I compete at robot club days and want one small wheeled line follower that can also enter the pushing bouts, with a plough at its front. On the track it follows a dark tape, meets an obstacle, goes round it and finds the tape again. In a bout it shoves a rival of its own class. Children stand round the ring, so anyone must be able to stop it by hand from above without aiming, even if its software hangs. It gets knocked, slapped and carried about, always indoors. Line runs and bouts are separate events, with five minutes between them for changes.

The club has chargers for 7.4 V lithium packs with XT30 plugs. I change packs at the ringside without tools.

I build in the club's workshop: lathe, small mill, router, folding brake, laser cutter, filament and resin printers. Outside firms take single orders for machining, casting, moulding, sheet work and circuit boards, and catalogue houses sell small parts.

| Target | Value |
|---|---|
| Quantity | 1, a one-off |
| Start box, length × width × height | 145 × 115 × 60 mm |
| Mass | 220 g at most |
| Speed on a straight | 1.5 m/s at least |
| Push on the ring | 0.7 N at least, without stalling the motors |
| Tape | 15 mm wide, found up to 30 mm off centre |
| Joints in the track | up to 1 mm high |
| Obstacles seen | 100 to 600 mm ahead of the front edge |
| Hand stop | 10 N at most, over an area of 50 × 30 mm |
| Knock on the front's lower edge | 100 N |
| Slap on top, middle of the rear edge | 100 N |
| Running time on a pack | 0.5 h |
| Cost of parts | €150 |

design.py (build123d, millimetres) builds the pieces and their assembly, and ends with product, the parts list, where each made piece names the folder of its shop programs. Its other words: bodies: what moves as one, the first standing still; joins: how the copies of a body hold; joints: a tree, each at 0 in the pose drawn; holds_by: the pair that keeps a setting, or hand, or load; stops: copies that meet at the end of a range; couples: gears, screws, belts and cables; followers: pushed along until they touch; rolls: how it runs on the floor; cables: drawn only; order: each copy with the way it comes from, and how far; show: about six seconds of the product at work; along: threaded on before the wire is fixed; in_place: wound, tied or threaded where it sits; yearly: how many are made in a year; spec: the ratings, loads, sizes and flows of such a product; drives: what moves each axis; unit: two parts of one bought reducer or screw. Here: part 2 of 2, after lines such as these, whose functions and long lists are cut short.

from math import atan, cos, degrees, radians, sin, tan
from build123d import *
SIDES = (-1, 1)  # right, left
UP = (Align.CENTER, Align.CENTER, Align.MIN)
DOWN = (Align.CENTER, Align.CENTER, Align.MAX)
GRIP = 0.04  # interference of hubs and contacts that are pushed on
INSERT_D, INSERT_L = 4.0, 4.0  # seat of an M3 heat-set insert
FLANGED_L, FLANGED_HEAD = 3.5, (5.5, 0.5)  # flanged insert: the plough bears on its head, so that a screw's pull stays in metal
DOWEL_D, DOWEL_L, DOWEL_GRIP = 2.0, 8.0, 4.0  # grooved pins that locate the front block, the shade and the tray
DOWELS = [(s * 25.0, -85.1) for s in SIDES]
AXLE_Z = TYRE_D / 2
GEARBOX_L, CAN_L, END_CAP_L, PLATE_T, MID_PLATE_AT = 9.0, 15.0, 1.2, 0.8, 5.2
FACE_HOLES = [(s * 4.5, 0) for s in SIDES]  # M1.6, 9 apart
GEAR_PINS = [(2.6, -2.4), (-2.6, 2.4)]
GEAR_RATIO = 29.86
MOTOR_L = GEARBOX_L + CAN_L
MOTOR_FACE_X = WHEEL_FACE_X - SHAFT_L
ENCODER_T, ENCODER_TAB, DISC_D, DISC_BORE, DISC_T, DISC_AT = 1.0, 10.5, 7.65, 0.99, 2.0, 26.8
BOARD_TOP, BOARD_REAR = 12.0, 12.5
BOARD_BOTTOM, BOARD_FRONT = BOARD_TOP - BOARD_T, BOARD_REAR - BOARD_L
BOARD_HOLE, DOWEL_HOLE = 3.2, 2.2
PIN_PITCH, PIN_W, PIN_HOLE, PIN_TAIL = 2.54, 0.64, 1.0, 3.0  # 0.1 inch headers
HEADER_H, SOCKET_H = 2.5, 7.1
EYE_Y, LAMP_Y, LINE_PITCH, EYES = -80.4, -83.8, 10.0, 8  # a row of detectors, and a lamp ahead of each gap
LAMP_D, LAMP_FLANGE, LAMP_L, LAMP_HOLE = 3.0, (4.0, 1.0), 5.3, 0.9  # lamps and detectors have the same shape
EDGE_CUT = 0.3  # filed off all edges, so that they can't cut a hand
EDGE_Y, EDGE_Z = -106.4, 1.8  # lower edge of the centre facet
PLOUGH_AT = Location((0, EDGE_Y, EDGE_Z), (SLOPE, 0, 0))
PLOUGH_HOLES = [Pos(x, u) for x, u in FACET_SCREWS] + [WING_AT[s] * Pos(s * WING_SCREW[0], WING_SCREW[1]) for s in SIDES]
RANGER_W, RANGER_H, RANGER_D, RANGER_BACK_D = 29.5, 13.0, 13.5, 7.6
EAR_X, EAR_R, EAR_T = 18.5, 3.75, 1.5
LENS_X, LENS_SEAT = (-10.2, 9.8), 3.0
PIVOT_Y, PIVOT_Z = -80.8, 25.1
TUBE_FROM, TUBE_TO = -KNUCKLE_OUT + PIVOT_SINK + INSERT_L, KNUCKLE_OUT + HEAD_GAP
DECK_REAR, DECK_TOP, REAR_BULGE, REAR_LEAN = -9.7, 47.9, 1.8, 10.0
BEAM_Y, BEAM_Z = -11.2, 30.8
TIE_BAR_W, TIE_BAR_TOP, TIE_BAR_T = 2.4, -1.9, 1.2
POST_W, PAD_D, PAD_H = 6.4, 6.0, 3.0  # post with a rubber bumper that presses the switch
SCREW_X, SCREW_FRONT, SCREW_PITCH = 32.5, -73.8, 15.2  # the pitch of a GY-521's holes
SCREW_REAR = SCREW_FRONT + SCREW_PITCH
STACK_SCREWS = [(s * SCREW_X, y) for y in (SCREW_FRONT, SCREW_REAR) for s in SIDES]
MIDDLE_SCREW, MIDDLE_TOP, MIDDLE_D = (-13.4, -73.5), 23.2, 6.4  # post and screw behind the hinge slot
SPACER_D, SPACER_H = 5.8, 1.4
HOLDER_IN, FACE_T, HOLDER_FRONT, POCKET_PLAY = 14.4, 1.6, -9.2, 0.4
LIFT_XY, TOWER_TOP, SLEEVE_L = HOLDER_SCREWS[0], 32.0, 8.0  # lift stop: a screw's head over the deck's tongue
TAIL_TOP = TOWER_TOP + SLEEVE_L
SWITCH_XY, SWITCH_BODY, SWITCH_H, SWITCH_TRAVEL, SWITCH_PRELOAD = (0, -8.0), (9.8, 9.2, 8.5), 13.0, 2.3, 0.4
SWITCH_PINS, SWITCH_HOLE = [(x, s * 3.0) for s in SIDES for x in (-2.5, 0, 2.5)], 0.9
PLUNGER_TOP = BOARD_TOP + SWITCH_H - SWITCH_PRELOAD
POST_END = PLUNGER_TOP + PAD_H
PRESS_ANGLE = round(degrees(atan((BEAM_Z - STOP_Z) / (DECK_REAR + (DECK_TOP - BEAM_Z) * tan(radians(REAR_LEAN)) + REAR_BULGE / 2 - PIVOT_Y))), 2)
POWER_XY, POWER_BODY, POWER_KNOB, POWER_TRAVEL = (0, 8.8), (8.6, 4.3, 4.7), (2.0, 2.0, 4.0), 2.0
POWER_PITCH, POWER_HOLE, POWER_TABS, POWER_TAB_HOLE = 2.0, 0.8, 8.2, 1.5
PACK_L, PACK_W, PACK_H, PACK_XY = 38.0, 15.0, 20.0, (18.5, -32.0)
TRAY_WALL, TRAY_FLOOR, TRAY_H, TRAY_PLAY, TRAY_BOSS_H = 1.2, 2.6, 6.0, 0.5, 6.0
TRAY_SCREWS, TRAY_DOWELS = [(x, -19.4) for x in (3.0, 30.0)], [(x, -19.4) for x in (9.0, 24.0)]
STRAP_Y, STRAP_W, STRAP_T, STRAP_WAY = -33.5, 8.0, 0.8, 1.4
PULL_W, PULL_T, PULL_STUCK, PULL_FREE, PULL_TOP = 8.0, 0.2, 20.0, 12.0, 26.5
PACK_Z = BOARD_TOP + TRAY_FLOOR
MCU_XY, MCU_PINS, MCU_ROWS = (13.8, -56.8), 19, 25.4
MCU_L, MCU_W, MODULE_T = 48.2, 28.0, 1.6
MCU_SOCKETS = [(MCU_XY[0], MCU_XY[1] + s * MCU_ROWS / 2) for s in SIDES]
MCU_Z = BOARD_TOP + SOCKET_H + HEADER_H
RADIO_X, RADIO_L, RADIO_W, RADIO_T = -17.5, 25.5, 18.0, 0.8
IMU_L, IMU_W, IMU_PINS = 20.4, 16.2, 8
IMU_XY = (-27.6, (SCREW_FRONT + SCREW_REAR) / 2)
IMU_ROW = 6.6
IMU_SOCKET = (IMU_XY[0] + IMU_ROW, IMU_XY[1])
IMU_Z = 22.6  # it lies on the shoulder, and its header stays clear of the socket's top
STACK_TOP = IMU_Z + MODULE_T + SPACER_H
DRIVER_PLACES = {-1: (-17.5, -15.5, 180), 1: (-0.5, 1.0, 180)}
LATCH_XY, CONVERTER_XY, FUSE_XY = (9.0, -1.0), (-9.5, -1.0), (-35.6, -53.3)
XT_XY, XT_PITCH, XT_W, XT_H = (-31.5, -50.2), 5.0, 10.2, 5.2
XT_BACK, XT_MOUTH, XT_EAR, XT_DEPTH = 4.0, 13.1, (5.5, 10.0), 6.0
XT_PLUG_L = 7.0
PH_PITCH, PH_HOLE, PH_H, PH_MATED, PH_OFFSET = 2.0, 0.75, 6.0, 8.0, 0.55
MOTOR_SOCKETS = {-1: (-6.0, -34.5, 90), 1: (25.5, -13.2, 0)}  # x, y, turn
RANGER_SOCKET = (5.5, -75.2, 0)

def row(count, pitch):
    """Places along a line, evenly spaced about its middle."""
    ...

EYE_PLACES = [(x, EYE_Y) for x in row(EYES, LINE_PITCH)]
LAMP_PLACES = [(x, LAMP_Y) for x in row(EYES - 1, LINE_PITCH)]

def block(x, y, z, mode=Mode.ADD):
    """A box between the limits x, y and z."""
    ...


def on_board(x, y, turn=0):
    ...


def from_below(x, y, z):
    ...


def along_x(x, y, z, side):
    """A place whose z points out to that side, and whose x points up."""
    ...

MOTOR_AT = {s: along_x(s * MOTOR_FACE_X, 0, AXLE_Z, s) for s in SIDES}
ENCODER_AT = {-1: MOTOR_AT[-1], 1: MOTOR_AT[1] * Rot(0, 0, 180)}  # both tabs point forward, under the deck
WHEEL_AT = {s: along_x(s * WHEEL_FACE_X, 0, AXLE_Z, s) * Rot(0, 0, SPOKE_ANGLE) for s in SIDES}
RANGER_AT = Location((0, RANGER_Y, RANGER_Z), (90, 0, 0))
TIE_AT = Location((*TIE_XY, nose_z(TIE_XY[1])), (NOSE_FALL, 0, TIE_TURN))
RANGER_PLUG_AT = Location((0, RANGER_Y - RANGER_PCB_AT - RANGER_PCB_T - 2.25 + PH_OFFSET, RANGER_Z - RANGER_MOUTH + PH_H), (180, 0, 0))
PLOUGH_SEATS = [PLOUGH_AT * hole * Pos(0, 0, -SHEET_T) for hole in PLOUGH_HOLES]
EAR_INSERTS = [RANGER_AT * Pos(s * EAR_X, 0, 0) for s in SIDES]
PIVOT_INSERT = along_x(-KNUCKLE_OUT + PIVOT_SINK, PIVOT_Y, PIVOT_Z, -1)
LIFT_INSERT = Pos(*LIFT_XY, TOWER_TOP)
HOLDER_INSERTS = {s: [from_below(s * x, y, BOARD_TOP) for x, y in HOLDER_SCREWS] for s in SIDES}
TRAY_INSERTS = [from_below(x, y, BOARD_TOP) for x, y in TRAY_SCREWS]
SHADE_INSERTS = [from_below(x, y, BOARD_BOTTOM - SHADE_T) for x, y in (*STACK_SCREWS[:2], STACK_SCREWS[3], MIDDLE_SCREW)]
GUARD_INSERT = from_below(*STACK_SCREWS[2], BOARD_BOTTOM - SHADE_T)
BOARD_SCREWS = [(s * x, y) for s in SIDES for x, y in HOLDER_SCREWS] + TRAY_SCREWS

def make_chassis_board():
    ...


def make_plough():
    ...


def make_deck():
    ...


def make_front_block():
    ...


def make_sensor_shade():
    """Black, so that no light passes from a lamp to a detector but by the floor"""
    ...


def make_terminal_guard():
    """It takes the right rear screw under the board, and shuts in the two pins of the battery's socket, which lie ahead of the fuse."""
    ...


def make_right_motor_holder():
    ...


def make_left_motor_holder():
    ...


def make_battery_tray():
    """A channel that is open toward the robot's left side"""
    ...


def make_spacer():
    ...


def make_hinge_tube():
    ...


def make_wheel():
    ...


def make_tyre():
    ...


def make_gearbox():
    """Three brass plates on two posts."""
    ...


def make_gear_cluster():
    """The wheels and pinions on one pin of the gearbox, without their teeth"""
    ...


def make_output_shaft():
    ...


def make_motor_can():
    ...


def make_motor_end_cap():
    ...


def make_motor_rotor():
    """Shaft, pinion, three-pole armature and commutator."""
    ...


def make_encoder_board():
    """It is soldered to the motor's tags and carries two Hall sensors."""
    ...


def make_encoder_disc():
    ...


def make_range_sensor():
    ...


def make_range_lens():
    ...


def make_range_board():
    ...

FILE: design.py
def ph_socket(ways, tails=True):
    """JST PH header: a shroud with a key slot, round a row of pins."""
    length = (ways - 1) * PH_PITCH + 3.9
    with BuildPart() as socket:
        with Locations((0, PH_OFFSET)):
            Box(length, 4.5, PH_H, align=UP)
            with Locations((0, 0, 1.2)):
                Box(length - 1, 3.5, PH_H, align=UP, mode=Mode.SUBTRACT)
            with Locations((0, 2, 2.5)):
                Box(1.6, 1, PH_H, align=UP, mode=Mode.SUBTRACT)
        with GridLocations(PH_PITCH, 0, ways, 1):
            Box(0.5, 0.5, 4.5, align=UP)
            if tails:
                Box(0.5, 0.5, PIN_TAIL, align=DOWN)
    return socket.part


def ph_plug(ways):
    """JST PH housing, as it sits in its header."""
    length = (ways - 1) * PH_PITCH + 3.9
    with BuildPart() as plug:
        block((0.5 - length / 2, length / 2 - 0.5), (PH_OFFSET - 1.75, PH_OFFSET + 1.75), (1.2, PH_MATED))
        block((-length / 2, length / 2), (PH_OFFSET - 2.25, PH_OFFSET + 2.25), (PH_MATED - 1, PH_MATED))
        block((-0.7, 0.7), (PH_OFFSET, PH_OFFSET + 2.25), (2.7, PH_MATED))
        with GridLocations(PH_PITCH, 0, ways, 1):
            Box(0.5 - GRIP, 0.5 - GRIP, 5, align=UP, mode=Mode.SUBTRACT)
    return plug.part


def make_motor_socket():
    return ph_socket(6)


def make_motor_plug():
    return ph_plug(6)


def make_sensor_socket():
    return ph_socket(3)


def make_range_socket():
    return ph_socket(3, tails=False)


def make_sensor_plug():
    return ph_plug(3)


def xt_section(less=0.0):
    """The keyed outline of an XT30 pair."""
    with BuildSketch(Plane.XZ) as section:
        with Locations((0, XT_H / 2)):
            Rectangle(XT_W - 2 * less, XT_H - 2 * less)
        chamfer(section.vertices().group_by(Axis.X)[-1], 1.2 - less / 2)
        fillet(section.vertices().group_by(Axis.X)[0], 0.5)
    return section.sketch


def make_power_socket():
    outside, inside = xt_section(), xt_section(0.6)
    with BuildPart() as socket:
        extrude(Pos(0, XT_BACK) * outside, amount=XT_MOUTH - XT_BACK, dir=(0, 1, 0))
        with Locations(*[(s * XT_EAR[0], XT_EAR[1]) for s in SIDES]):
            Cylinder(1.3, 4.2, align=UP)
            Cylinder(0.4, PIN_TAIL, align=DOWN)
        extrude(Pos(0, XT_MOUTH) * inside, amount=XT_DEPTH, dir=(0, -1, 0), mode=Mode.SUBTRACT)
    return socket.part


def make_power_pin():
    with BuildPart() as pin:
        with BuildLine(Plane.YZ):
            FilletPolyline((0, -PIN_TAIL), (0, XT_H / 2), (XT_BACK, XT_H / 2), radius=2)
        with BuildSketch(Plane.XY.offset(-PIN_TAIL)):
            Circle(0.8)
        sweep()
    return pin.part


def make_power_plug():
    outside, nose = xt_section(), xt_section(0.6 - GRIP / 2)
    with BuildPart() as plug:
        extrude(Pos(0, XT_MOUTH) * nose, amount=XT_DEPTH - 0.2, dir=(0, -1, 0))
        extrude(Pos(0, XT_MOUTH) * outside, amount=XT_PLUG_L - 2.5, dir=(0, 1, 0))
        with Locations(*[Location((x, XT_MOUTH, XT_H / 2), (-90, 0, 0)) for x in row(2, XT_PITCH)]):
            Cylinder(1.4, XT_PLUG_L, align=UP)
    return plug.part


def pin_socket(pins):
    with BuildPart() as socket:
        Box(pins * PIN_PITCH, 2.5, SOCKET_H, align=UP)
        with GridLocations(PIN_PITCH, 0, pins, 1):
            Box(0.5, 0.3, PIN_TAIL, align=DOWN)
            with Locations((0, 0, SOCKET_H)):
                Box(PIN_W - GRIP, PIN_W - GRIP, 6.2, align=DOWN, mode=Mode.SUBTRACT)
    return socket.part


def make_controller_socket():
    return pin_socket(MCU_PINS)


def make_inertial_socket():
    return pin_socket(IMU_PINS)


def pin_header(pins):
    """A strip of pins under a module."""
    Box(pins * PIN_PITCH, 2.5, HEADER_H, align=DOWN)
    with Locations((0, 0, MODULE_T + 1.2)), GridLocations(PIN_PITCH, 0, pins, 1):
        Box(PIN_W, PIN_W, MODULE_T + 1.2 + HEADER_H + 5.8, align=DOWN)


def make_controller():
    with BuildPart() as controller:
        Box(MCU_L, MCU_W, MODULE_T, align=UP)
        with GridLocations(0, MCU_ROWS, 1, 2):
            pin_header(MCU_PINS)
        with Locations((0, 0, MODULE_T)):
            with Locations((RADIO_X, 0)):
                Box(RADIO_L, RADIO_W, RADIO_T, align=UP)
            # Bridge chip, regulator, and the boot and reset buttons
            with Locations((11, 0)):
                Box(5, 5, 0.9, align=UP)
            with Locations((2, 4)):
                Box(3.5, 6.5, 1.6, align=UP)
            with Locations((20, 0)), GridLocations(0, 16, 1, 2):
                Box(4, 3, 1.5, align=UP)
                Cylinder(0.9, 2.2, align=UP)
    return controller.part


def make_radio_shield():
    with BuildPart() as shield:
        Box(17.6, 15.8, 2.3, align=UP)
        fillet(shield.edges().group_by(Axis.Z)[-1], 0.3)
        # The module's solder joints
        with Locations((0.3, 0)), GridLocations(PIN_PITCH / 2, 0, 14, 1):
            Box(0.6, RADIO_W + 0.6, 0.15, align=UP)
    return shield.part


def make_usb_socket():
    with BuildPart() as usb:
        with BuildSketch(Plane.YZ):
            RectangleRounded(7.5, 2.7, 0.8, align=(Align.CENTER, Align.MIN))
        extrude(amount=-5.6)
        with BuildSketch(Plane.YZ):
            with Locations((0, 1.35)):
                RectangleRounded(6.9, 1.9, 0.5)
                Rectangle(5, 0.6, mode=Mode.SUBTRACT)
        extrude(amount=-3.5, mode=Mode.SUBTRACT)
    return usb.part


def make_inertial_board():
    with BuildPart() as imu:
        Box(IMU_W, IMU_L, MODULE_T, align=UP)
        with Locations((-SCREW_X - IMU_XY[0], 0)), GridLocations(0, SCREW_PITCH, 1, 2):
            Hole(BOARD_HOLE / 2)
        with Locations(Location((IMU_ROW, 0), 90)):
            pin_header(IMU_PINS)
        # Motion chip, regulator and passives
        with Locations((0, 0, MODULE_T)):
            with Locations((1.5, 0)):
                Box(4, 4, 0.9, align=UP)
            with Locations((1.5, 6.8)):
                Box(2.9, 1.6, 1.1, align=UP)
            with Locations((1.5, -6.4)), GridLocations(2.6, 1.8, 2, 3):
                Box(1.6, 0.8, 0.5, align=UP)
    return imu.part


def make_inertial_capacitor():
    with BuildPart() as capacitor:
        Box(1.7, 3.2, 1.6, align=UP)
    return capacitor.part


def make_motor_driver():
    with BuildPart() as chip:
        Box(4.4, 5.0, 1.1, align=UP)
        chamfer(chip.edges().group_by(Axis.Z)[-1], 0.15)
        with GridLocations(0, 0.65, 1, 8):
            Box(6.4, 0.25, 0.15, align=UP)
            Box(5.2, 0.25, 0.65, align=UP)
    return chip.part


def make_line_lamp():
    """It hangs under the board, and its leads are cut short under the front block."""
    with BuildPart() as lamp:
        Cylinder(LAMP_D / 2, LAMP_L, align=UP)
        fillet(lamp.edges().sort_by(Axis.Z)[-1], 1.2)
        Cylinder(LAMP_FLANGE[0] / 2, LAMP_FLANGE[1], align=UP)
        with GridLocations(PIN_PITCH, 0, 2, 1):
            Box(0.5, 0.5, PIN_TAIL, align=DOWN)
    return lamp.part


def make_line_detector():
    return make_line_lamp()


def make_stop_latch():
    with BuildPart() as latch:
        Box(2.8, 2.95, 1.3, align=UP)
        with GridLocations(0, 0.65, 1, 4):
            Box(4.0, 0.25, 0.15, align=UP)
            Box(3.4, 0.25, 0.65, align=UP)
    return latch.part


def make_voltage_converter():
    with BuildPart() as converter:
        Box(3.0, 2.8, 1.5, align=UP)
    return converter.part


def make_battery_fuse():
    with BuildPart() as fuse:
        Box(3.2, 1.6, 0.8, align=UP)
    return fuse.part


def make_stop_switch():
    with BuildPart() as switch:
        Box(*SWITCH_BODY, align=UP)
        with Locations(*SWITCH_PINS):
            Box(0.6, 0.3, PIN_TAIL, align=DOWN)
        with Locations((0, 0, SWITCH_BODY[2])):
            Box(3.4, 3.4, 1 + SWITCH_TRAVEL, align=DOWN, mode=Mode.SUBTRACT)
    return switch.part


def make_stop_plunger():
    with BuildPart() as plunger:
        with Locations((0, 0, SWITCH_BODY[2] - 1)):
            Box(3.3, 3.3, SWITCH_H - SWITCH_BODY[2] + 1, align=UP)
    return plunger.part


def make_stop_pad():
    with BuildPart() as pad:
        Cone(PAD_D / 2 - 0.5, PAD_D / 2, PAD_H, align=DOWN)
    return pad.part


def make_power_switch():
    with BuildPart() as switch:
        Box(*POWER_BODY, align=UP)
        with GridLocations(POWER_PITCH, 0, 3, 1):
            Box(0.5, 0.3, PIN_TAIL, align=DOWN)
        with GridLocations(POWER_TABS, 0, 2, 1):
            Box(0.4, 1.2, PIN_TAIL, align=DOWN)
        with Locations((0, 0, POWER_BODY[2])):
            Box(POWER_KNOB[0] + POWER_TRAVEL, POWER_KNOB[1] + 0.1, 2, align=DOWN, mode=Mode.SUBTRACT)
    return switch.part


def make_power_slider():
    with BuildPart() as slider:
        with Locations((0, 0, POWER_BODY[2] - 2)):
            Box(*POWER_KNOB[:2], POWER_KNOB[2] + 2, align=UP)
    return slider.part


def make_battery():
    with BuildPart() as pack:
        Box(PACK_L, PACK_W, PACK_H, align=UP)
        fillet(pack.edges(), 1.5)
    return pack.part


def make_battery_strap():
    """It runs lengthwise round the pack and the tray's floor, and closes on itself at the open end."""
    low, out = STRAP_WAY - TRAY_FLOOR, PACK_L / 2 + STRAP_T
    with BuildPart() as strap:
        for more, mode in ((STRAP_T, Mode.ADD), (0, Mode.SUBTRACT)):
            with BuildSketch(Plane.XZ) as loop:
                with Locations((0, low - more)):
                    Rectangle(PACK_L + 2 * more, PACK_H - low + 2 * more, align=(Align.CENTER, Align.MIN))
                fillet(loop.vertices().group_by(Axis.Y)[-1], 1.5 + more)
            extrude(amount=STRAP_W / 2, both=True, mode=mode)
        # The lapped end, with a tip that stands off for the fingers
        with BuildSketch(Plane.XZ):
            Polygon((out, PACK_H - 2), (out, 6), (out + 6, 2), (out + 6.4, 2.7), (out + STRAP_T, 6.4), (out + STRAP_T, PACK_H - 2), align=None)
        extrude(amount=STRAP_W / 2, both=True)
    return strap.part


def make_pull_tab():
    with BuildPart() as tab:
        with BuildSketch(Plane.XZ) as outline:
            with Locations((PULL_FREE, 0)):
                Rectangle(PULL_STUCK + PULL_FREE, PULL_W, align=(Align.MAX, Align.MAX))
            fillet(outline.vertices().group_by(Axis.X)[-1], 3)
        extrude(amount=PULL_T)
    return tab.part


def make_cable_tie():
    band, drop = 0.8, 5.4
    with BuildPart() as tie:
        with Locations((0, 0, TIE_BAR_TOP)):
            Box(4.6, 3.4, 2.7, align=UP)
        fillet(tie.edges().filter_by(Axis.Y).group_by(Axis.Z)[-1], 1)
        with Locations((0.3, 0, 0.8)):
            Box(1.1, 2.5, 0.8, mode=Mode.SUBTRACT)
        for more, mode in ((band, Mode.ADD), (0, Mode.SUBTRACT)):
            with BuildSketch(Plane.XZ) as loop:
                with Locations((0, TIE_BAR_TOP)):
                    Rectangle(TIE_BAR_W + 0.4 + 2 * more, drop + more, align=(Align.CENTER, Align.MAX))
                fillet(loop.vertices().group_by(Axis.Y)[0], 1.2 + more)
            extrude(amount=1.25, both=True, mode=mode)
    return tie.part


# ---------------------------------------------------------------- standard parts


def cap_screw(length):
    """ISO 4762 M3."""
    with BuildPart() as screw:
        with BuildSketch():
            Circle(2.75)
            with PolarLocations(4.2, 20):
                Circle(1.5, mode=Mode.SUBTRACT)
        extrude(amount=2.7)
        with Locations((0, 0, 2.7)):
            Cone(2.69, 2.4, 0.3, align=UP)
        Cylinder(1.5, length, align=DOWN)
        chamfer(screw.edges().sort_by(Axis.Z)[0], 0.35)
        with BuildSketch(Plane.XY.offset(3)):
            RegularPolygon(1.25, 6, major_radius=False)
        extrude(amount=-1.6, mode=Mode.SUBTRACT)
    return screw.part


def make_pivot_screw():
    return cap_screw(50)


def make_long_screw():
    return cap_screw(20)


def make_middle_screw():
    return cap_screw(16)


def make_short_screw():
    return cap_screw(6)


def make_plough_screw():
    """ISO 14581 M3 x 6, with a T10 socket."""
    with BuildPart() as screw:
        with BuildSketch(Plane.XZ):
            Polygon((0, 0), (0, -6), (1.2, -6), (1.5, -5.7), (1.5, -1.65), (2.75, -0.4), (2.75, 0), align=None)
        revolve(axis=Axis.Z)
        with BuildSketch():
            Circle(1.4)
            with PolarLocations(1.55, 6):
                Circle(0.53, mode=Mode.SUBTRACT)
        extrude(amount=-1, mode=Mode.SUBTRACT)
    return screw.part


def make_stop_screw():
    """ISO 7380-2 M3 x 12, a button head with a flange."""
    with BuildPart() as screw:
        with BuildSketch(Plane.XZ):
            with BuildLine():
                Polyline((1.3, 1.65), (0, 1.65), (0, -12), (1.2, -12), (1.5, -11.7), (1.5, 0), (3.45, 0), (3.45, 0.6), (2.6, 0.7))
                RadiusArc((1.3, 1.65), (2.6, 0.7), 3.5)
            make_face()
        revolve(axis=Axis.Z)
        with BuildSketch(Plane.XY.offset(1.65)):
            RegularPolygon(1, 6, major_radius=False)
        extrude(amount=-1.1, mode=Mode.SUBTRACT)
    return screw.part


def make_motor_screw():
    """ISO 7045 M1.6 x 2.5: it fills the gearbox's face plate and stays clear of the gears."""
    with BuildPart() as screw:
        Cylinder(1.6, 1.3, align=UP)
        fillet(screw.edges().sort_by(Axis.Z)[-1], 0.6)
        Cylinder(0.8, 2.5, align=DOWN)
        with Locations((0, 0, 1.3)), PolarLocations(0, 2, angular_range=180):
            Box(1.6, 0.4, 0.8, align=DOWN, mode=Mode.SUBTRACT)
    return screw.part


def ring(outside, bore, length, align=UP):
    with BuildPart() as tube:
        Cylinder(outside / 2, length, align=align)
        Hole(bore / 2)
    return tube.part


def make_insert():
    return ring(INSERT_D, 3, INSERT_L, DOWN)


def make_plough_insert():
    """Two knurled bands with a groove between them. The knurl's crests, 4.4 across, melt into the seat and are left off"""
    with BuildPart() as insert:
        with BuildSketch():
            Circle((INSERT_D + GRIP) / 2)
            with PolarLocations(INSERT_D / 2, 18):
                Rectangle(0.3, 0.3, rotation=45, mode=Mode.SUBTRACT)
        extrude(amount=-FLANGED_L)
        with BuildSketch(Plane.XY.offset(-FLANGED_L / 2)):
            Circle(INSERT_D)
            Circle(INSERT_D / 2 - 0.3, mode=Mode.SUBTRACT)
        extrude(amount=-0.5, mode=Mode.SUBTRACT)
        Cylinder(FLANGED_HEAD[0] / 2, FLANGED_HEAD[1], align=DOWN)
        CounterSinkHole(1.5, 1.8, counter_sink_angle=90)
    return insert.part


def make_stop_sleeve():
    return ring(4.5, 3.2, SLEEVE_L)


def make_dowel():
    """ISO 8745, grooved over half its length. The ridges beside the grooves, which bite into the seat, are left off"""
    with BuildPart() as dowel:
        Cylinder(DOWEL_D / 2, DOWEL_L, align=UP)
        chamfer(dowel.edges().filter_by(GeomType.CIRCLE), 0.2)
        with Locations((0, 0, DOWEL_L)), PolarLocations(DOWEL_D / 2, 3):
            Box(0.3, 0.3, DOWEL_L / 2, rotation=(0, 0, 45), align=DOWN, mode=Mode.SUBTRACT)
    return dowel.part


if __name__ == "__main__":
    gearbox, cluster, output_shaft, can, end_cap, rotor = make_gearbox(), make_gear_cluster(), make_output_shaft(), make_motor_can(), make_motor_end_cap(), make_motor_rotor()
    encoder, disc, wheel, tyre, lens = make_encoder_board(), make_encoder_disc(), make_wheel(), make_tyre(), make_range_lens()
    mcu_socket, motor_socket, motor_plug, sensor_plug, power_pin = make_controller_socket(), make_motor_socket(), make_motor_plug(), make_sensor_plug(), make_power_pin()
    long_screw, short_screw, plough_screw, motor_screw = make_long_screw(), make_short_screw(), make_plough_screw(), make_motor_screw()
    insert, plough_insert, dowel, spacer, driver = make_insert(), make_plough_insert(), make_dowel(), make_spacer(), make_motor_driver()
    line_lamp, line_detector = make_line_lamp(), make_line_detector()
    assembly = Compound(children=[
        Location((0, 0, BOARD_BOTTOM)) * make_chassis_board(),  # Chassis board-1
        Location() * make_front_block(),  # Front block-1
        Location() * make_sensor_shade(),  # Sensor shade-1
        Location() * make_terminal_guard(),  # Terminal guard-1
        Location() * make_right_motor_holder(),  # Right motor holder-1
        Location() * make_left_motor_holder(),  # Left motor holder-1
        Location() * make_battery_tray(),  # Battery tray-1
        Location() * make_deck(),  # Deck-1
        PLOUGH_AT * make_plough(),  # Plough-1
        along_x(TUBE_FROM, PIVOT_Y, PIVOT_Z, 1) * make_hinge_tube(),  # Hinge tube-1
        *[Location((-SCREW_X, y, STACK_TOP - SPACER_H)) * spacer for y in (SCREW_FRONT, SCREW_REAR)],  # Spacer
        *[MOTOR_AT[s] * gearbox for s in SIDES],  # Gearbox
        *[MOTOR_AT[s] * Pos(pin) * cluster for s in SIDES for pin in GEAR_PINS],  # Gear cluster
        *[WHEEL_AT[s] * output_shaft for s in SIDES],  # Output shaft
        *[MOTOR_AT[s] * can for s in SIDES],  # Motor can
        *[MOTOR_AT[s] * end_cap for s in SIDES],  # Motor end cap
        *[MOTOR_AT[s] * rotor for s in SIDES],  # Motor rotor
        *[ENCODER_AT[s] * encoder for s in SIDES],  # Encoder board
        *[MOTOR_AT[s] * disc for s in SIDES],  # Encoder disc
        *[WHEEL_AT[s] * wheel for s in SIDES],  # Wheel
        *[WHEEL_AT[s] * tyre for s in SIDES],  # Tyre
        RANGER_AT * make_range_sensor(),  # Range sensor-1
        *[RANGER_AT * Pos(x, 0, RANGER_D - LENS_SEAT) * lens for x in LENS_X],  # Range lens
        RANGER_AT * make_range_board(),  # Range board-1
        RANGER_PLUG_AT * make_range_socket(),  # Range socket-1
        *[on_board(*xy) * mcu_socket for xy in MCU_SOCKETS],  # Controller socket
        Location((*MCU_XY, MCU_Z)) * make_controller(),  # Controller-1
        Location((MCU_XY[0] + RADIO_X + 3, MCU_XY[1], MCU_Z + MODULE_T + RADIO_T)) * make_radio_shield(),  # Radio shield-1
        Location((MCU_XY[0] + MCU_L / 2 + 1, MCU_XY[1], MCU_Z + MODULE_T)) * make_usb_socket(),  # USB socket-1
        on_board(*IMU_SOCKET, 90) * make_inertial_socket(),  # Inertial socket-1
        Location((*IMU_XY, IMU_Z)) * make_inertial_board(),  # Inertial board-1
        Location((IMU_XY[0] - 4.2, IMU_XY[1], IMU_Z + MODULE_T)) * make_inertial_capacitor(),  # Inertial capacitor-1
        *[on_board(*DRIVER_PLACES[s]) * driver for s in SIDES],  # Motor driver
        *[from_below(x, y, BOARD_BOTTOM) * line_lamp for x, y in LAMP_PLACES],  # Line lamp
        *[from_below(x, y, BOARD_BOTTOM) * line_detector for x, y in EYE_PLACES],  # Line detector
        on_board(*LATCH_XY) * make_stop_latch(),  # Stop latch-1
        on_board(*CONVERTER_XY) * make_voltage_converter(),  # Voltage converter-1
        on_board(*FUSE_XY) * make_battery_fuse(),  # Battery fuse-1
        on_board(*SWITCH_XY) * make_stop_switch(),  # Stop switch-1
        on_board(*SWITCH_XY) * Pos(0, 0, -SWITCH_PRELOAD) * make_stop_plunger(),  # Stop plunger-1
        Location((*SWITCH_XY, POST_END)) * make_stop_pad(),  # Stop pad-1
        on_board(*POWER_XY) * make_power_switch(),  # Power switch-1
        on_board(*POWER_XY) * Pos(POWER_TRAVEL / 2, 0) * make_power_slider(),  # Power slider-1
        on_board(*XT_XY) * make_power_socket(),  # Power socket-1
        *[on_board(XT_XY[0] + x, XT_XY[1]) * power_pin for x in row(2, XT_PITCH)],  # Power pin
        on_board(*XT_XY) * make_power_plug(),  # Power plug-1
        *[on_board(*MOTOR_SOCKETS[s]) * motor_socket for s in SIDES],  # Motor socket
        *[on_board(*MOTOR_SOCKETS[s]) * motor_plug for s in SIDES],  # Motor plug
        on_board(*RANGER_SOCKET) * make_sensor_socket(),  # Sensor socket-1
        *[place * sensor_plug for place in (on_board(*RANGER_SOCKET), RANGER_PLUG_AT)],  # Sensor plug
        Location((*PACK_XY, PACK_Z)) * make_battery(),  # Battery-1
        Location((PACK_XY[0], STRAP_Y, PACK_Z)) * make_battery_strap(),  # Battery strap-1
        Location((PACK_XY[0] + PACK_L / 2, PACK_XY[1] - PACK_W / 2, PULL_TOP)) * make_pull_tab(),  # Pull tab-1
        TIE_AT * make_cable_tie(),  # Cable tie-1
        along_x(TUBE_TO, PIVOT_Y, PIVOT_Z, 1) * make_pivot_screw(),  # Pivot screw-1
        *[Location((x, y, STACK_TOP)) * long_screw for x, y in STACK_SCREWS[:3]],  # Long screw
        Location((*MIDDLE_SCREW, MIDDLE_TOP)) * make_middle_screw(),  # Middle screw-1
        *[from_below(x, y, BOARD_BOTTOM) * short_screw for x, y in BOARD_SCREWS],  # Short screw
        on_board(*STACK_SCREWS[3]) * short_screw,  # Short screw-7
        *[place * Pos(0, 0, EAR_T) * short_screw for place in EAR_INSERTS],  # Short screw
        *[PLOUGH_AT * hole * plough_screw for hole in PLOUGH_HOLES],  # Plough screw
        *[MOTOR_AT[s] * Pos(x, y, FACE_T) * motor_screw for s in SIDES for x, y in FACE_HOLES],  # Motor screw
        LIFT_INSERT * make_stop_sleeve(),  # Stop sleeve-1
        Location((*LIFT_XY, TAIL_TOP)) * make_stop_screw(),  # Stop screw-1
        *[place * plough_insert for place in PLOUGH_SEATS],  # Plough insert
        *[place * insert for place in SHADE_INSERTS + [GUARD_INSERT] + HOLDER_INSERTS[-1] + HOLDER_INSERTS[1] + [LIFT_INSERT] + TRAY_INSERTS + EAR_INSERTS + [PIVOT_INSERT]],  # Insert
        *[Location((x, y, BOARD_TOP + DOWEL_GRIP - DOWEL_L)) * dowel for x, y in DOWELS + TRAY_DOWELS],  # Dowel
    ])


def copies(piece, *numbers):
    return [f"{piece}-{n}" for n in numbers]


def printed(folder, finish="#f2662e plastic"):
    return {"folder": folder, "material": "PETG", "finish": finish}


def unit(name, finish, material, grams, **more):
    return {"bought": name, "finish": finish, "material": material, "grams": grams, **more}


def m3_screw(name, grams, thread_from, length, finish, material):
    return unit(name, finish, material, grams, threads=[{"male": True, "d": 3, "pitch": 0.5, "from": [0, 0, -thread_from], "to": [0, 0, -length]}])


def gearmotor(n):
    return [f"{piece}-{n}" for piece in ("Gearbox", "Output shaft", "Motor can", "Motor end cap", "Motor rotor")] + copies("Gear cluster", 2 * n - 1, 2 * n)


def holder_steps(n, name, side, inserts):
    """A gearmotor gets its encoder, slides into its holder and is screwed to the face wall; the holder goes onto its pegs and is screwed down at once."""
    return [
        {"group": f"{name} motor", "steps": [
            {"put": gearmotor(n)},
            {"put": copies("Encoder board", n), "from": [-side, 0, 0], "travel": 12},
            {"put": copies("Encoder disc", n), "from": [-side, 0, 0], "travel": 8}]},
        {"group": f"{name} drive", "steps": [
            {"put": [f"{name.capitalize()} motor holder-1"]},
            {"put": copies("Insert", *inserts), "from": [0, 0, -1], "travel": 8},
            *([{"put": ["Insert-10"], "from": [0, 0, 1], "travel": 8}] if side > 0 else []),
            {"put": [f"@{name} motor"], "from": [-side, 0, 0], "travel": 40},
            {"put": copies("Motor screw", 2 * n - 1, 2 * n), "from": [side, 0, 0], "travel": 12}]},
        {"put": [f"@{name} drive"], "from": [0, 0, 1], "travel": 35},
        {"put": copies("Short screw", 2 * n - 1, 2 * n), **FROM_BELOW}]


def normal(place):
    return list(Plane(place).z_dir)


GEARMOTOR = "N20 gear motor 6 V 1.6 A with 30:1 spur gearbox and rear shaft"
ENCODER = "magnetic encoder kit for N20 motors, 12 counts, 3.3 V"
RANGER = "infrared range sensor Sharp GP2Y0A21, 5 V 30 mA"
CONTROLLER = "ESP32 DevKitC controller module, 5 V in, with its own 3.3 V regulator"
INERTIAL = "GY-521 inertial sensor module 3.3 V"
SWITCH = "momentary push switch C&K PVA2 OA H5, 2.3 mm travel, 3.5 N, 32 V 100 mA, spring return"
POWER_SWITCH = "slide switch C&K OS102011MS2Q, 2 mm travel, 12 V 100 mA, with detent"
XT_SOCKET = "XT30PW-M socket 15 A"
WHEEL = "robot wheel 42 x 7 with silicone tyre, for a 3 mm D shaft"
STAINLESS = {"finish": "stainless steel", "material": "stainless steel 304"}
FROM_ABOVE, FROM_BELOW = {"from": [0, 0, 1], "travel": 30}, {"from": [0, 0, -1], "travel": 15}
NAMES = {-1: "right", 1: "left"}


def wires(d, finishes, way):
    """Wires side by side along a way of (body, point, direction, step from one wire to the next). A fifth entry gives each wire's own place, in steps."""
    even = row(len(finishes), 1)
    return [{"d": d, "finish": finish,
             "through": [[body, [round(v, 2) for v in Vector(at) + Vector(step) * (places or [even])[0][k]], list(toward)] for body, at, toward, step, *places in way]}
            for k, finish in enumerate(finishes)]


PLUG_TOP, XT_WIRE = BOARD_TOP + PH_MATED, (XT_XY[1] + XT_MOUTH + XT_PLUG_L, BOARD_TOP + XT_H / 2)
ENCODER_X, PACK_END, PACK_LEADS = MOTOR_FACE_X - MOTOR_L - ENCODER_T / 2, PACK_XY[0] - PACK_L / 2, PACK_XY[1] + PACK_W / 2 - 2.5
MOTOR_LEAD = ("#ece8e0 plastic", "#c8372d plastic", "#ece8e0 plastic")  # two motor wires and a four-core encoder cable, whose cores fan out at its ends
MOTOR_POLES = (2.5, 1.5, -1)  # pins 1 and 2 of the plug, and the middle of pins 3 to 6
RIGHT_MOTOR_WAY = [
    ("chassis", (-ENCODER_X, -ENCODER_TAB, AXLE_Z), (0, -1, 0), (0, 0, 2)),
    ("chassis", (-13, -19.5, 23.5), (0, -0.8, 0.6), (0.8, 1, 1.3)),
    ("chassis", (-13, -26, 33), (-0.1, -0.3, 1), (0.6, 1.7, 0.4)),
    ("chassis", (-20.5, -27.5, 40), (-1, 0, 0), (0, 1.8, 0)),
    ("chassis", (-28, -26.5, 32), (-0.1, 0.05, -1), (-0.6, 1.7, 0)),
    ("chassis", (-28.5, -30.5, 22), (0, -0.75, -0.65), (-1, 1, -1.2)),
    ("chassis", (-25, -39, 19.6), (0.65, -0.75, 0), (-1, -0.6, -1.3)),
    ("chassis", (-18.5, -42.5, 23.5), (0.75, 0.2, 0.65), (0.2, -1.7, -0.6)),
    ("chassis", (-12.5, -38, 27.8), (0.75, 0.4, 0), (0.4, -2.4, 0)),
    ("chassis", (*MOTOR_SOCKETS[-1][:2], PLUG_TOP), (0, 0, -1), (0, PH_PITCH, 0), MOTOR_POLES)]
LEFT_MOTOR_WAY = [  # it stays under the deck
    ("chassis", (ENCODER_X, -ENCODER_TAB, AXLE_Z + 2), (0, -1, 0), (0, 0, -2)),
    ("chassis", (15, -21, 25.5), (0.75, -0.55, 0.35), (-0.1, 0.8, -1.8)),
    ("chassis", (24, -18.5, 27), (0.5, 0.8, -0.15), (-2, 0.2, -1.4)),
    ("chassis", (*MOTOR_SOCKETS[1][:2], PLUG_TOP), (0, 0, -1), (PH_PITCH, 0, 0), MOTOR_POLES)]
SENSOR_WAY = [
    ("deck", (RANGER_PLUG_AT * Pos(0, 0, PH_MATED)).position, (0, 0, -1), (-PH_PITCH, 0, 0), (0, -1, 1)),  # output on the emitter's side, ground in the middle, then supply
    ("deck", (-6.5, -57, 28.1), (-0.85, 0.15, 0.3), (-1, -1.5, -0.1)),
    ("deck", (-16.5, -52.5, 30.5), (-1, -0.1, 0.25), (-0.2, -1.2, 0.5)),
    ("deck", (-22, -58, 32), (0, -1, 0.05), (0.9, -0.3, 1.1)),
    ("deck", (TIE_AT * Pos(0, 0, -5.4)).position, Plane(TIE_AT).y_dir * -1, Plane(TIE_AT).z_dir * 1.1),
    ("deck", (-12, -67.5, 27.6), (1, 0.1, 0), (0, 0.6, 1.45)),
    ("chassis", (1.5, -63.5, 27.5), (1, 0, 0), (0, 1.3, 0)),
    ("chassis", (7, -69, 26.3), (-0.05, -0.9, -0.4), (1.8, -0.4, -0.3)),
    ("chassis", (*RANGER_SOCKET[:2], PLUG_TOP), (0, 0, -1), (PH_PITCH, 0, 0))]

MINUS_WAY = [
    ("chassis", (XT_XY[0] + XT_PITCH / 2, *XT_WIRE), (0, 1, 0), (0, 0, 0)),
    ("chassis", (-29, -22, 21), (0.05, 0.15, 1), (0, 0, 0)),
    ("chassis", (-27.5, -21.5, 31), (0.2, 0, 1), (0, 0, 0)),
    ("chassis", (-21, -21, 35.8), (1, 0.1, 0), (0, 0, 0)),
    ("chassis", (-11.5, -20.5, 33.5), (0.8, -0.45, -0.45), (0, 0, 0)),
    ("chassis", (PACK_END, PACK_LEADS, 30.5), (1, 0, 0), (0, 0, 0))]
PLUS_WAY = [
    ("chassis", (XT_XY[0] - XT_PITCH / 2, *XT_WIRE), (0, 1, 0), (0, 0, 0)),
    ("chassis", (-29.5, -19.8, 18), (0.55, 0.3, 0.75), (0, 0, 0)),
    ("chassis", (-24.5, -17, 27), (0.5, 0.1, 0.85), (0, 0, 0)),
    ("chassis", (-16, -15.8, 31), (1, 0, -0.1), (0, 0, 0)),
    ("chassis", (PACK_END, PACK_LEADS, 26), (1, 0, 0), (0, 0, 0))]

product = {
    "name": "Line follower robot with sumo plough",
    "yearly": 1,  # a one-off
    "pieces": {
        "Chassis board": {"folder": "chassis_board", "material": "FR4", "finish": "#2e1832 plastic"},
        "Front block": printed("front_block"),
        "Sensor shade": printed("sensor_shade", "black plastic"),
        "Terminal guard": printed("terminal_guard"),
        "Right motor holder": printed("right_motor_holder"),
        "Left motor holder": printed("left_motor_holder"),
        "Battery tray": printed("battery_tray"),
        "Deck": printed("deck"),
        "Spacer": printed("spacer"),
        "Plough": {"folder": "plough", "material": "aluminium 5052-H32", "finish": "aluminium"},
        "Hinge tube": {"folder": "hinge_tube", "material": "brass C260", "finish": "brass"},
        "Gearbox": unit(GEARMOTOR, "brass", "brass", 2.4, threads=[{"male": False, "d": 1.6, "pitch": 0.35, "from": [x, y, 0], "to": [x, y, -PLATE_T]} for x, y in FACE_HOLES]),
        "Gear cluster": unit(GEARMOTOR, "steel", "steel", 0.3),
        "Output shaft": unit(GEARMOTOR, "steel", "steel", 0.9),
        "Motor can": unit(GEARMOTOR, "zinc steel", "steel", 3.2),
        "Motor end cap": unit(GEARMOTOR, "black plastic", "PA6", 0.2),
        "Motor rotor": unit(GEARMOTOR, "copper", "steel", 2.4),
        "Encoder board": unit(ENCODER, "#3a1a2a plastic", "FR4", 0.6),
        "Encoder disc": unit(ENCODER, "dark grey plastic", "PA6 filled with ferrite", 0.4),
        "Wheel": unit(WHEEL, "#26282a plastic", "ABS", 2.1),
        "Tyre": unit(WHEEL, "#2c3033 rubber", "silicone", 2.8),
        "Range sensor": unit(RANGER, "#1f2022 plastic", "ABS", 2.9),
        "Range lens": unit(RANGER, "#08080a plastic", "acrylic", 0.1),
        "Range board": unit(RANGER, "#b8862e plastic", "phenolic laminate", 0.2),
        "Range socket": unit(RANGER, "#f0e8d8 plastic", "PA6", 0.3),
        "Controller": unit(CONTROLLER, "#1c1c1e plastic", "FR4", 8.0),
        "Radio shield": unit(CONTROLLER, "nickel", "nickel silver", 1.2),
        "USB socket": unit(CONTROLLER, "nickel", "stainless steel 304", 0.3),
        "Controller socket": unit("pin socket 1 x 19, 2.54 pitch, 7.1 high", "black plastic", "PBT-GF30", 1.3),
        "Inertial board": unit(INERTIAL, "#1d3566 plastic", "FR4", 1.8),
        "Inertial capacitor": unit(INERTIAL, "#d9a84a plastic", "epoxy", 0.03),
        "Inertial socket": unit("pin socket 1 x 8, 2.54 pitch, 7.1 high", "black plastic", "PBT-GF30", 0.6),
        "Motor driver": unit("DRV8833 dual H-bridge motor driver chip 10.8 V 3 A", "black plastic", "epoxy", 0.07),
        "Line lamp": unit("infrared LED 3 mm, 940 nm", "#9fb0d0 plastic", "epoxy", 0.07),
        "Line detector": unit("phototransistor 3 mm, for 940 nm", "black plastic", "epoxy", 0.07),
        "Stop latch": unit("SN74LVC1G74 flip-flop chip with clear input, 3.3 V", "black plastic", "epoxy", 0.02),
        "Voltage converter": unit("TPS82150 step-down converter module, 17 V in, 1 A, set to 5 V", "black plastic", "epoxy", 0.04),
        "Battery fuse": unit("chip fuse 1206, 5 A 32 V", "#e8e4d8 plastic", "epoxy", 0.02),
        "Stop switch": unit(SWITCH, "black plastic", "PA6", 0.25),
        "Stop plunger": unit(SWITCH, "dark grey plastic", "PA6", 0.05),
        "Stop pad": {"bought": "FOOT 6x3"},
        "Power switch": unit(POWER_SWITCH, "nickel", "steel", 0.35),
        "Power slider": unit(POWER_SWITCH, "black plastic", "PA6", 0.05),
        "Power socket": unit(XT_SOCKET, "#d9a032 plastic", "PA6", 0.5),
        "Power pin": unit(XT_SOCKET, "gold", "brass", 0.15),
        "Power plug": unit("XT30U-F plug 15 A", "#d9a032 plastic", "PA6", 0.9),
        "Motor socket": unit("JST B6B-PH-K socket 2 A", "#f0e8d8 plastic", "PA6", 0.3),
        "Motor plug": unit("JST PHR-6 plug 2 A", "#f0e8d8 plastic", "PA6", 0.3),
        "Sensor socket": unit("JST B3B-PH-K socket 2 A", "#f0e8d8 plastic", "PA6", 0.2),
        "Sensor plug": unit("JST PHR-3 plug 2 A", "#f0e8d8 plastic", "PA6", 0.15),
        "Battery": unit("lithium polymer battery 2S 7.4 V 400 mAh 20C with balancing protection circuit and thermistor", "#1259b0 plastic", "lithium polymer", 23.0),
        "Battery strap": unit("hook-and-loop strap 8 x 150", "black fabric", "fabric", 0.6),
        "Pull tab": unit("self-adhesive polyester pull tab 8 x 32", "#1259b0 plastic", "PET", 0.1, flexible=True),
        "Cable tie": unit("cable tie 2.5 x 100", "black plastic", "PA6", 0.1, flexible=True),
        "Pivot screw": {"bought": "ISO4762 M3x50", **STAINLESS},
        "Long screw": {"bought": "ISO4762 M3x20", **STAINLESS},
        "Middle screw": {"bought": "ISO4762 M3x16", **STAINLESS},
        "Short screw": {"bought": "ISO4762 M3x6", **STAINLESS},
        "Stop screw": m3_screw("flanged button head screw ISO 7380-2 M3 x 12", 0.9, 0, 12, "blackened steel", "steel"),
        "Plough screw": m3_screw("countersunk Torx screw ISO 14581 M3 x 6", 0.4, 1.65, 6, **STAINLESS),
        "Motor screw": {"bought": "ISO7045 M1.6x2.5", **STAINLESS},
        "Stop sleeve": unit("spacer sleeve 3.2 x 4.5 x 8", "brass", "brass", 0.5),
        "Insert": {"bought": "INSERT M3x4"},
        "Plough insert": unit("knurled flanged heat-set insert M3 x 3, flange 5.5 x 0.5", "brass", "brass", 0.2,
                              threads=[{"male": False, "d": 3, "pitch": 0.5, "from": [0, 0, -0.3], "to": [0, 0, -FLANGED_L]}]),
        "Dowel": unit("half-length grooved pin ISO 8745 2 x 8", grams=0.2, **STAINLESS),
    },
    "bodies": {
        "chassis": ["Chassis board-1"],
        "right wheel": ["Output shaft-1", "Wheel-1", "Tyre-1"],
        "left wheel": ["Output shaft-2", "Wheel-2", "Tyre-2"],
        "right rotor": ["Motor rotor-1", "Encoder disc-1"],
        "left rotor": ["Motor rotor-2", "Encoder disc-2"],
        "deck": ["Deck-1", "Range sensor-1", "Range lens-1", "Range lens-2", "Range board-1", "Range socket-1", "Sensor plug-2", "Cable tie-1", "Pivot screw-1", "Hinge tube-1",
                 "Stop pad-1", *copies("Short screw", 8, 9), *copies("Insert", 13, 14, 15)],
        "plunger": ["Stop plunger-1"],
        "slider": ["Power slider-1"],
    },
    # The plough's screws and the stop screw come out in use; they tighten metal on metal and go in dry. The others get a weak thread locker that is safe on plastics
    "joins": [
        # The inserts are knurled and melted in
        *[[insert, "Front block-1", "press"] for insert in copies("Plough insert", 1, 2, 3, 4, 5)],
        *[[f"Insert-{n}", piece, "press"] for piece, numbers in (("Sensor shade-1", (1, 2, 3, 4)), ("Terminal guard-1", (5,)), ("Right motor holder-1", (6, 7)),
                                                                 ("Left motor holder-1", (8, 9, 10)), ("Battery tray-1", (11, 12)), ("Deck-1", (13, 14, 15))) for n in numbers],
        *[[f"Dowel-{n}", piece, "press"] for piece, numbers in (("Front block-1", (1, 2)), ("Battery tray-1", (3, 4))) for n in numbers],
        *[[part, "Chassis board-1", "solder"] for part in ("Controller socket-1", "Controller socket-2", "Inertial socket-1", "Stop switch-1", "Power switch-1", "Power socket-1",
                                                           "Motor socket-1", "Motor socket-2", "Sensor socket-1", "Motor driver-1", "Motor driver-2",
                                                           "Stop latch-1", "Voltage converter-1", "Battery fuse-1",
                                                           *copies("Line lamp", *range(1, EYES)), *copies("Line detector", *range(1, EYES + 1)))],
        ["Stop pad-1", "Deck-1", "glue"],
        ["Pull tab-1", "Battery-1", "glue"],
        # Pin headers and plugs hold by the spring of their contacts, and pull out by hand
        *[["Controller-1", socket, "press"] for socket in copies("Controller socket", 1, 2)],
        ["Inertial board-1", "Inertial socket-1", "press"],
        ["Power plug-1", "Power socket-1", "press"],
        ["Sensor plug-1", "Sensor socket-1", "press"],
        ["Sensor plug-2", "Range socket-1", "press"],
        *[[f"{a}-{n}", f"{b}-{n}", how] for n in (1, 2) for a, b, how in (("Motor plug", "Motor socket", "press"), ("Wheel", "Output shaft", "press"),
                                                                          ("Encoder disc", "Motor rotor", "press"), ("Encoder board", "Motor end cap", "solder"))],
        ["Battery strap-1", "Battery-1", "tie"],  # it closes by hooks and loops
        ["Battery strap-1", "Battery tray-1", "tie"],
        ["Cable tie-1", "Deck-1", "tie"],
    ],
    "joints": [
        *[{"name": f"{NAMES[s]} {part}", "type": "hinge", "on": "chassis", "moves": f"{NAMES[s]} {part}", "at": [s * x, 0, AXLE_Z], "axis": [1, 0, 0]}
          for part, x in (("wheel", MOTOR_FACE_X), ("rotor", MOTOR_FACE_X - MOTOR_L)) for s in SIDES],
        # The switch's spring holds the deck up against the stop screw; with that screw out it swings 75 degrees open over the plugs and the controller
        {"name": "deck", "type": "hinge", "on": "chassis", "moves": "deck", "at": [0, PIVOT_Y, PIVOT_Z], "axis": [1, 0, 0], "range": [-PRESS_ANGLE, 0], "holds_by": "hand"},
        {"name": "plunger", "type": "slide", "on": "chassis", "moves": "plunger", "at": [*SWITCH_XY, PLUNGER_TOP], "axis": [0, 0, 1], "range": [SWITCH_PRELOAD - SWITCH_TRAVEL, SWITCH_PRELOAD]},
        {"name": "on-off", "type": "slide", "on": "chassis", "moves": "slider", "at": [*POWER_XY, BOARD_TOP + POWER_BODY[2]], "axis": [1, 0, 0], "range": [-POWER_TRAVEL, 0],
         "holds_by": ["Power slider-1", "Power switch-1"]},
    ],
    "stops": [
        {"joint": "deck", "at": -PRESS_ANGLE, "between": ["Deck-1", "Right motor holder-1"]},
        {"joint": "deck", "at": 0, "between": ["Deck-1", "Stop screw-1"]},
    ],
    "followers": [{"joint": "plunger", "between": ["Stop plunger-1", "Stop pad-1"], "toward": 1}],
    "couples": [{"follows": f"{NAMES[s]} rotor", "drive": f"{NAMES[s]} wheel", "ratio": GEAR_RATIO, "between": [f"Motor rotor-{n}", f"Output shaft-{n}"], "unit": True} for n, s in enumerate(SIDES, 1)],
    # At 6 V, which the drivers make by pulsing the battery's rail. The tyres slip at about 0.011 N m, so the motors cannot stall in a push.
    "drives": [{"joint": f"{NAMES[s]} wheel", "by": [f"Gearbox-{n}", f"Output shaft-{n}"], "rated": 0.016, "peak": 0.064, "speed": 6000} for n, s in enumerate(SIDES, 1)],
    "rolls": {"along": [0, -1, 0], "wheels": [["right wheel", "Tyre-1"], ["left wheel", "Tyre-2"]]},
    # Rails: VBAT, 7.4 V and 4 A at most, comes from the battery by its red and black leads, the XT30 pair, fuse F1 and transistor Q1, which the on/off switch SW2 works.
    #   +5V, 0.6 A, from step-down converter U3, feeds the range sensor, the line lamps and, through a diode, the controller's 5 V pin: USB may be plugged in at any time.
    #   +3V3, 0.05 A, from the controller's own regulator behind that diode, feeds the inertial board, the encoders, the line detectors and the stop latch.
    # Right motor: driver U1 (both bridges in parallel, limited to 1.7 A), by the red and a white wire of its lead, on J2. Left motor: U2, on J3.
    #   A resettable fuse in each motor's line carries its rated 0.4 A and a start, and opens within seconds of a stall. The drivers' fault line goes to the controller.
    # Encoders: supply and two signals in the second white cable of each motor lead, to four inputs of the controller.
    # Range sensor: black, red and yellow lead to J4, and on to an analogue input. Line detectors: through multiplexer U5 to another.
    # Inertial board: I2C, through its socket. There are no brakes: in a run a driver shorts its motor, and after a stop the wheels coast.
    # Stop: the deck closes the make contacts of SW1, which clear latch U4, as switching on does. Both drivers then sleep until the controller sends a new start pulse.
    "cables": [
        *wires(1.5, MOTOR_LEAD, RIGHT_MOTOR_WAY),
        *wires(1.5, MOTOR_LEAD, LEFT_MOTOR_WAY),
        *wires(1.1, ("black plastic", "#d02a35 plastic", "#f0d030 plastic"), SENSOR_WAY),
        *wires(1.7, ("black rubber",), MINUS_WAY),
        *wires(1.7, ("#c8372d plastic",), PLUS_WAY),
    ],
    "order": [
        {"put": ["Chassis board-1"]},
        {"put": [*copies("Motor driver", 1, 2), "Stop latch-1", "Voltage converter-1", "Battery fuse-1"], **FROM_ABOVE},
        {"put": copies("Line lamp", *range(1, EYES)) + copies("Line detector", *range(1, EYES + 1)), **FROM_BELOW},
        {"put": ["Controller socket-1", "Controller socket-2", "Inertial socket-1", "Motor socket-1", "Motor socket-2", "Sensor socket-1"], **FROM_ABOVE},
        {"put": ["Power socket-1", "Power pin-1", "Power pin-2"], **FROM_ABOVE},
        {"put": ["Stop switch-1", "Stop plunger-1"], **FROM_ABOVE},
        {"put": ["Power switch-1", "Power slider-1"], **FROM_ABOVE},
        *holder_steps(1, "right", -1, (6, 7)),
        *holder_steps(2, "left", 1, (8, 9)),
        {"group": "tray", "steps": [{"put": ["Battery tray-1"]}, {"put": copies("Insert", 11, 12), **FROM_BELOW}, {"put": copies("Dowel", 3, 4), **FROM_BELOW}]},
        {"put": ["@tray"], **FROM_ABOVE},
        {"put": copies("Short screw", 5, 6), **FROM_BELOW},
        {"group": "front", "steps": [
            {"put": ["Front block-1"]},
            *[{"put": [f"Plough insert-{n}"], "from": normal(place), "travel": 10} for n, place in enumerate(PLOUGH_SEATS, 1)],
            {"put": copies("Dowel", 1, 2), **FROM_BELOW}]},
        {"put": ["@front"], **FROM_ABOVE},
        {"group": "shade", "steps": [{"put": ["Sensor shade-1"]}, {"put": copies("Insert", 1, 2, 3, 4), **FROM_BELOW}]},
        {"put": ["@shade"], **FROM_BELOW},
        {"put": ["Middle screw-1", "Long screw-2", "Short screw-7"], **FROM_ABOVE},
        {"put": ["Inertial board-1", "Inertial capacitor-1"], **FROM_ABOVE},
        {"put": copies("Spacer", 1, 2), **FROM_ABOVE},
        {"put": ["Long screw-1"], **FROM_ABOVE},
        {"group": "guard", "steps": [{"put": ["Terminal guard-1"]}, {"put": ["Insert-5"], **FROM_BELOW}]},
        {"put": ["@guard"], **FROM_BELOW},
        {"put": ["Long screw-3"], **FROM_ABOVE},
        {"put": ["Controller-1", "Radio shield-1", "USB socket-1"], **FROM_ABOVE},
        {"put": ["Wheel-1", "Tyre-1"], "from": [-1, 0, 0], "travel": 15},
        {"put": ["Wheel-2", "Tyre-2"], "from": [1, 0, 0], "travel": 15},
        {"put": ["Motor plug-1", "Motor plug-2", "Sensor plug-1"], **FROM_ABOVE},  # the sensor's lead is tied to the deck first, which is held close by
        {"group": "pack", "steps": [{"put": ["Battery-1"]}, {"put": ["Pull tab-1"], "from": [0, -1, 0], "travel": 10}]},
        {"put": ["@pack"], "from": [1, 0, 0], "travel": 55},  # it is changed by the same way, with nothing unscrewed
        {"put": ["Battery strap-1"], "in_place": "threaded"},
        {"group": "deck", "steps": [
            {"put": ["Deck-1"]},
            {"put": copies("Insert", 13, 14), "from": [0, -1, 0], "travel": 12},
            {"put": ["Insert-15"], "from": [-1, 0, 0], "travel": 10},
            {"put": ["Stop pad-1"], **FROM_BELOW},
            {"put": ["Range sensor-1", "Range lens-1", "Range lens-2", "Range board-1", "Range socket-1"], **FROM_ABOVE},
            {"put": copies("Short screw", 8, 9), "from": [0, -1, 0], "travel": 20},
            {"put": ["Sensor plug-2"], **FROM_BELOW},
            {"put": ["Cable tie-1"], "in_place": "tied"}]},
        {"put": ["@deck"], "from": [0, 0, 1], "travel": 45},
        {"put": ["Hinge tube-1"], "from": [1, 0, 0], "travel": 70},
        {"put": ["Pivot screw-1"], "from": [1, 0, 0], "travel": 70},
        {"put": ["Stop sleeve-1"], **FROM_ABOVE},
        {"put": ["Stop screw-1"], **FROM_ABOVE},
        {"put": ["Plough-1"], "from": normal(PLOUGH_AT), "travel": 30},
        *[{"put": [f"Plough screw-{n}"], "from": normal(place), "travel": 12} for n, place in enumerate(PLOUGH_SEATS, 1)],
        {"put": ["Power plug-1"], "path": [[0, XT_DEPTH + 1, 0], [0, 0, 6], [-20, -6, 0]]},
    ],
    "show": [
        {"move": {"roll": 130}, "seconds": 1.5},
        {"move": {"roll": 170}, "seconds": 1.5},
        {"move": {"deck": -PRESS_ANGLE}, "seconds": 0.5},
        {"move": {"deck": 0}, "seconds": 0.5},
        {"move": {"roll": 0}, "seconds": 2},
    ],
    "spec": {"size": [127, 101, 53], "grams": 180, "volts": 7.4, "run_hours": 0.5,
             "loads": [{"on": "Plough-1", "newtons": 100, "way": [0, 1, 0], "at": [0, EDGE_Y + 0.7 * EDGE_CUT, EDGE_Z]},
                       {"on": "Deck-1", "newtons": 100, "way": [0, 0, -1], "at": [0, BEAM_Y, DECK_TOP]}]},
}
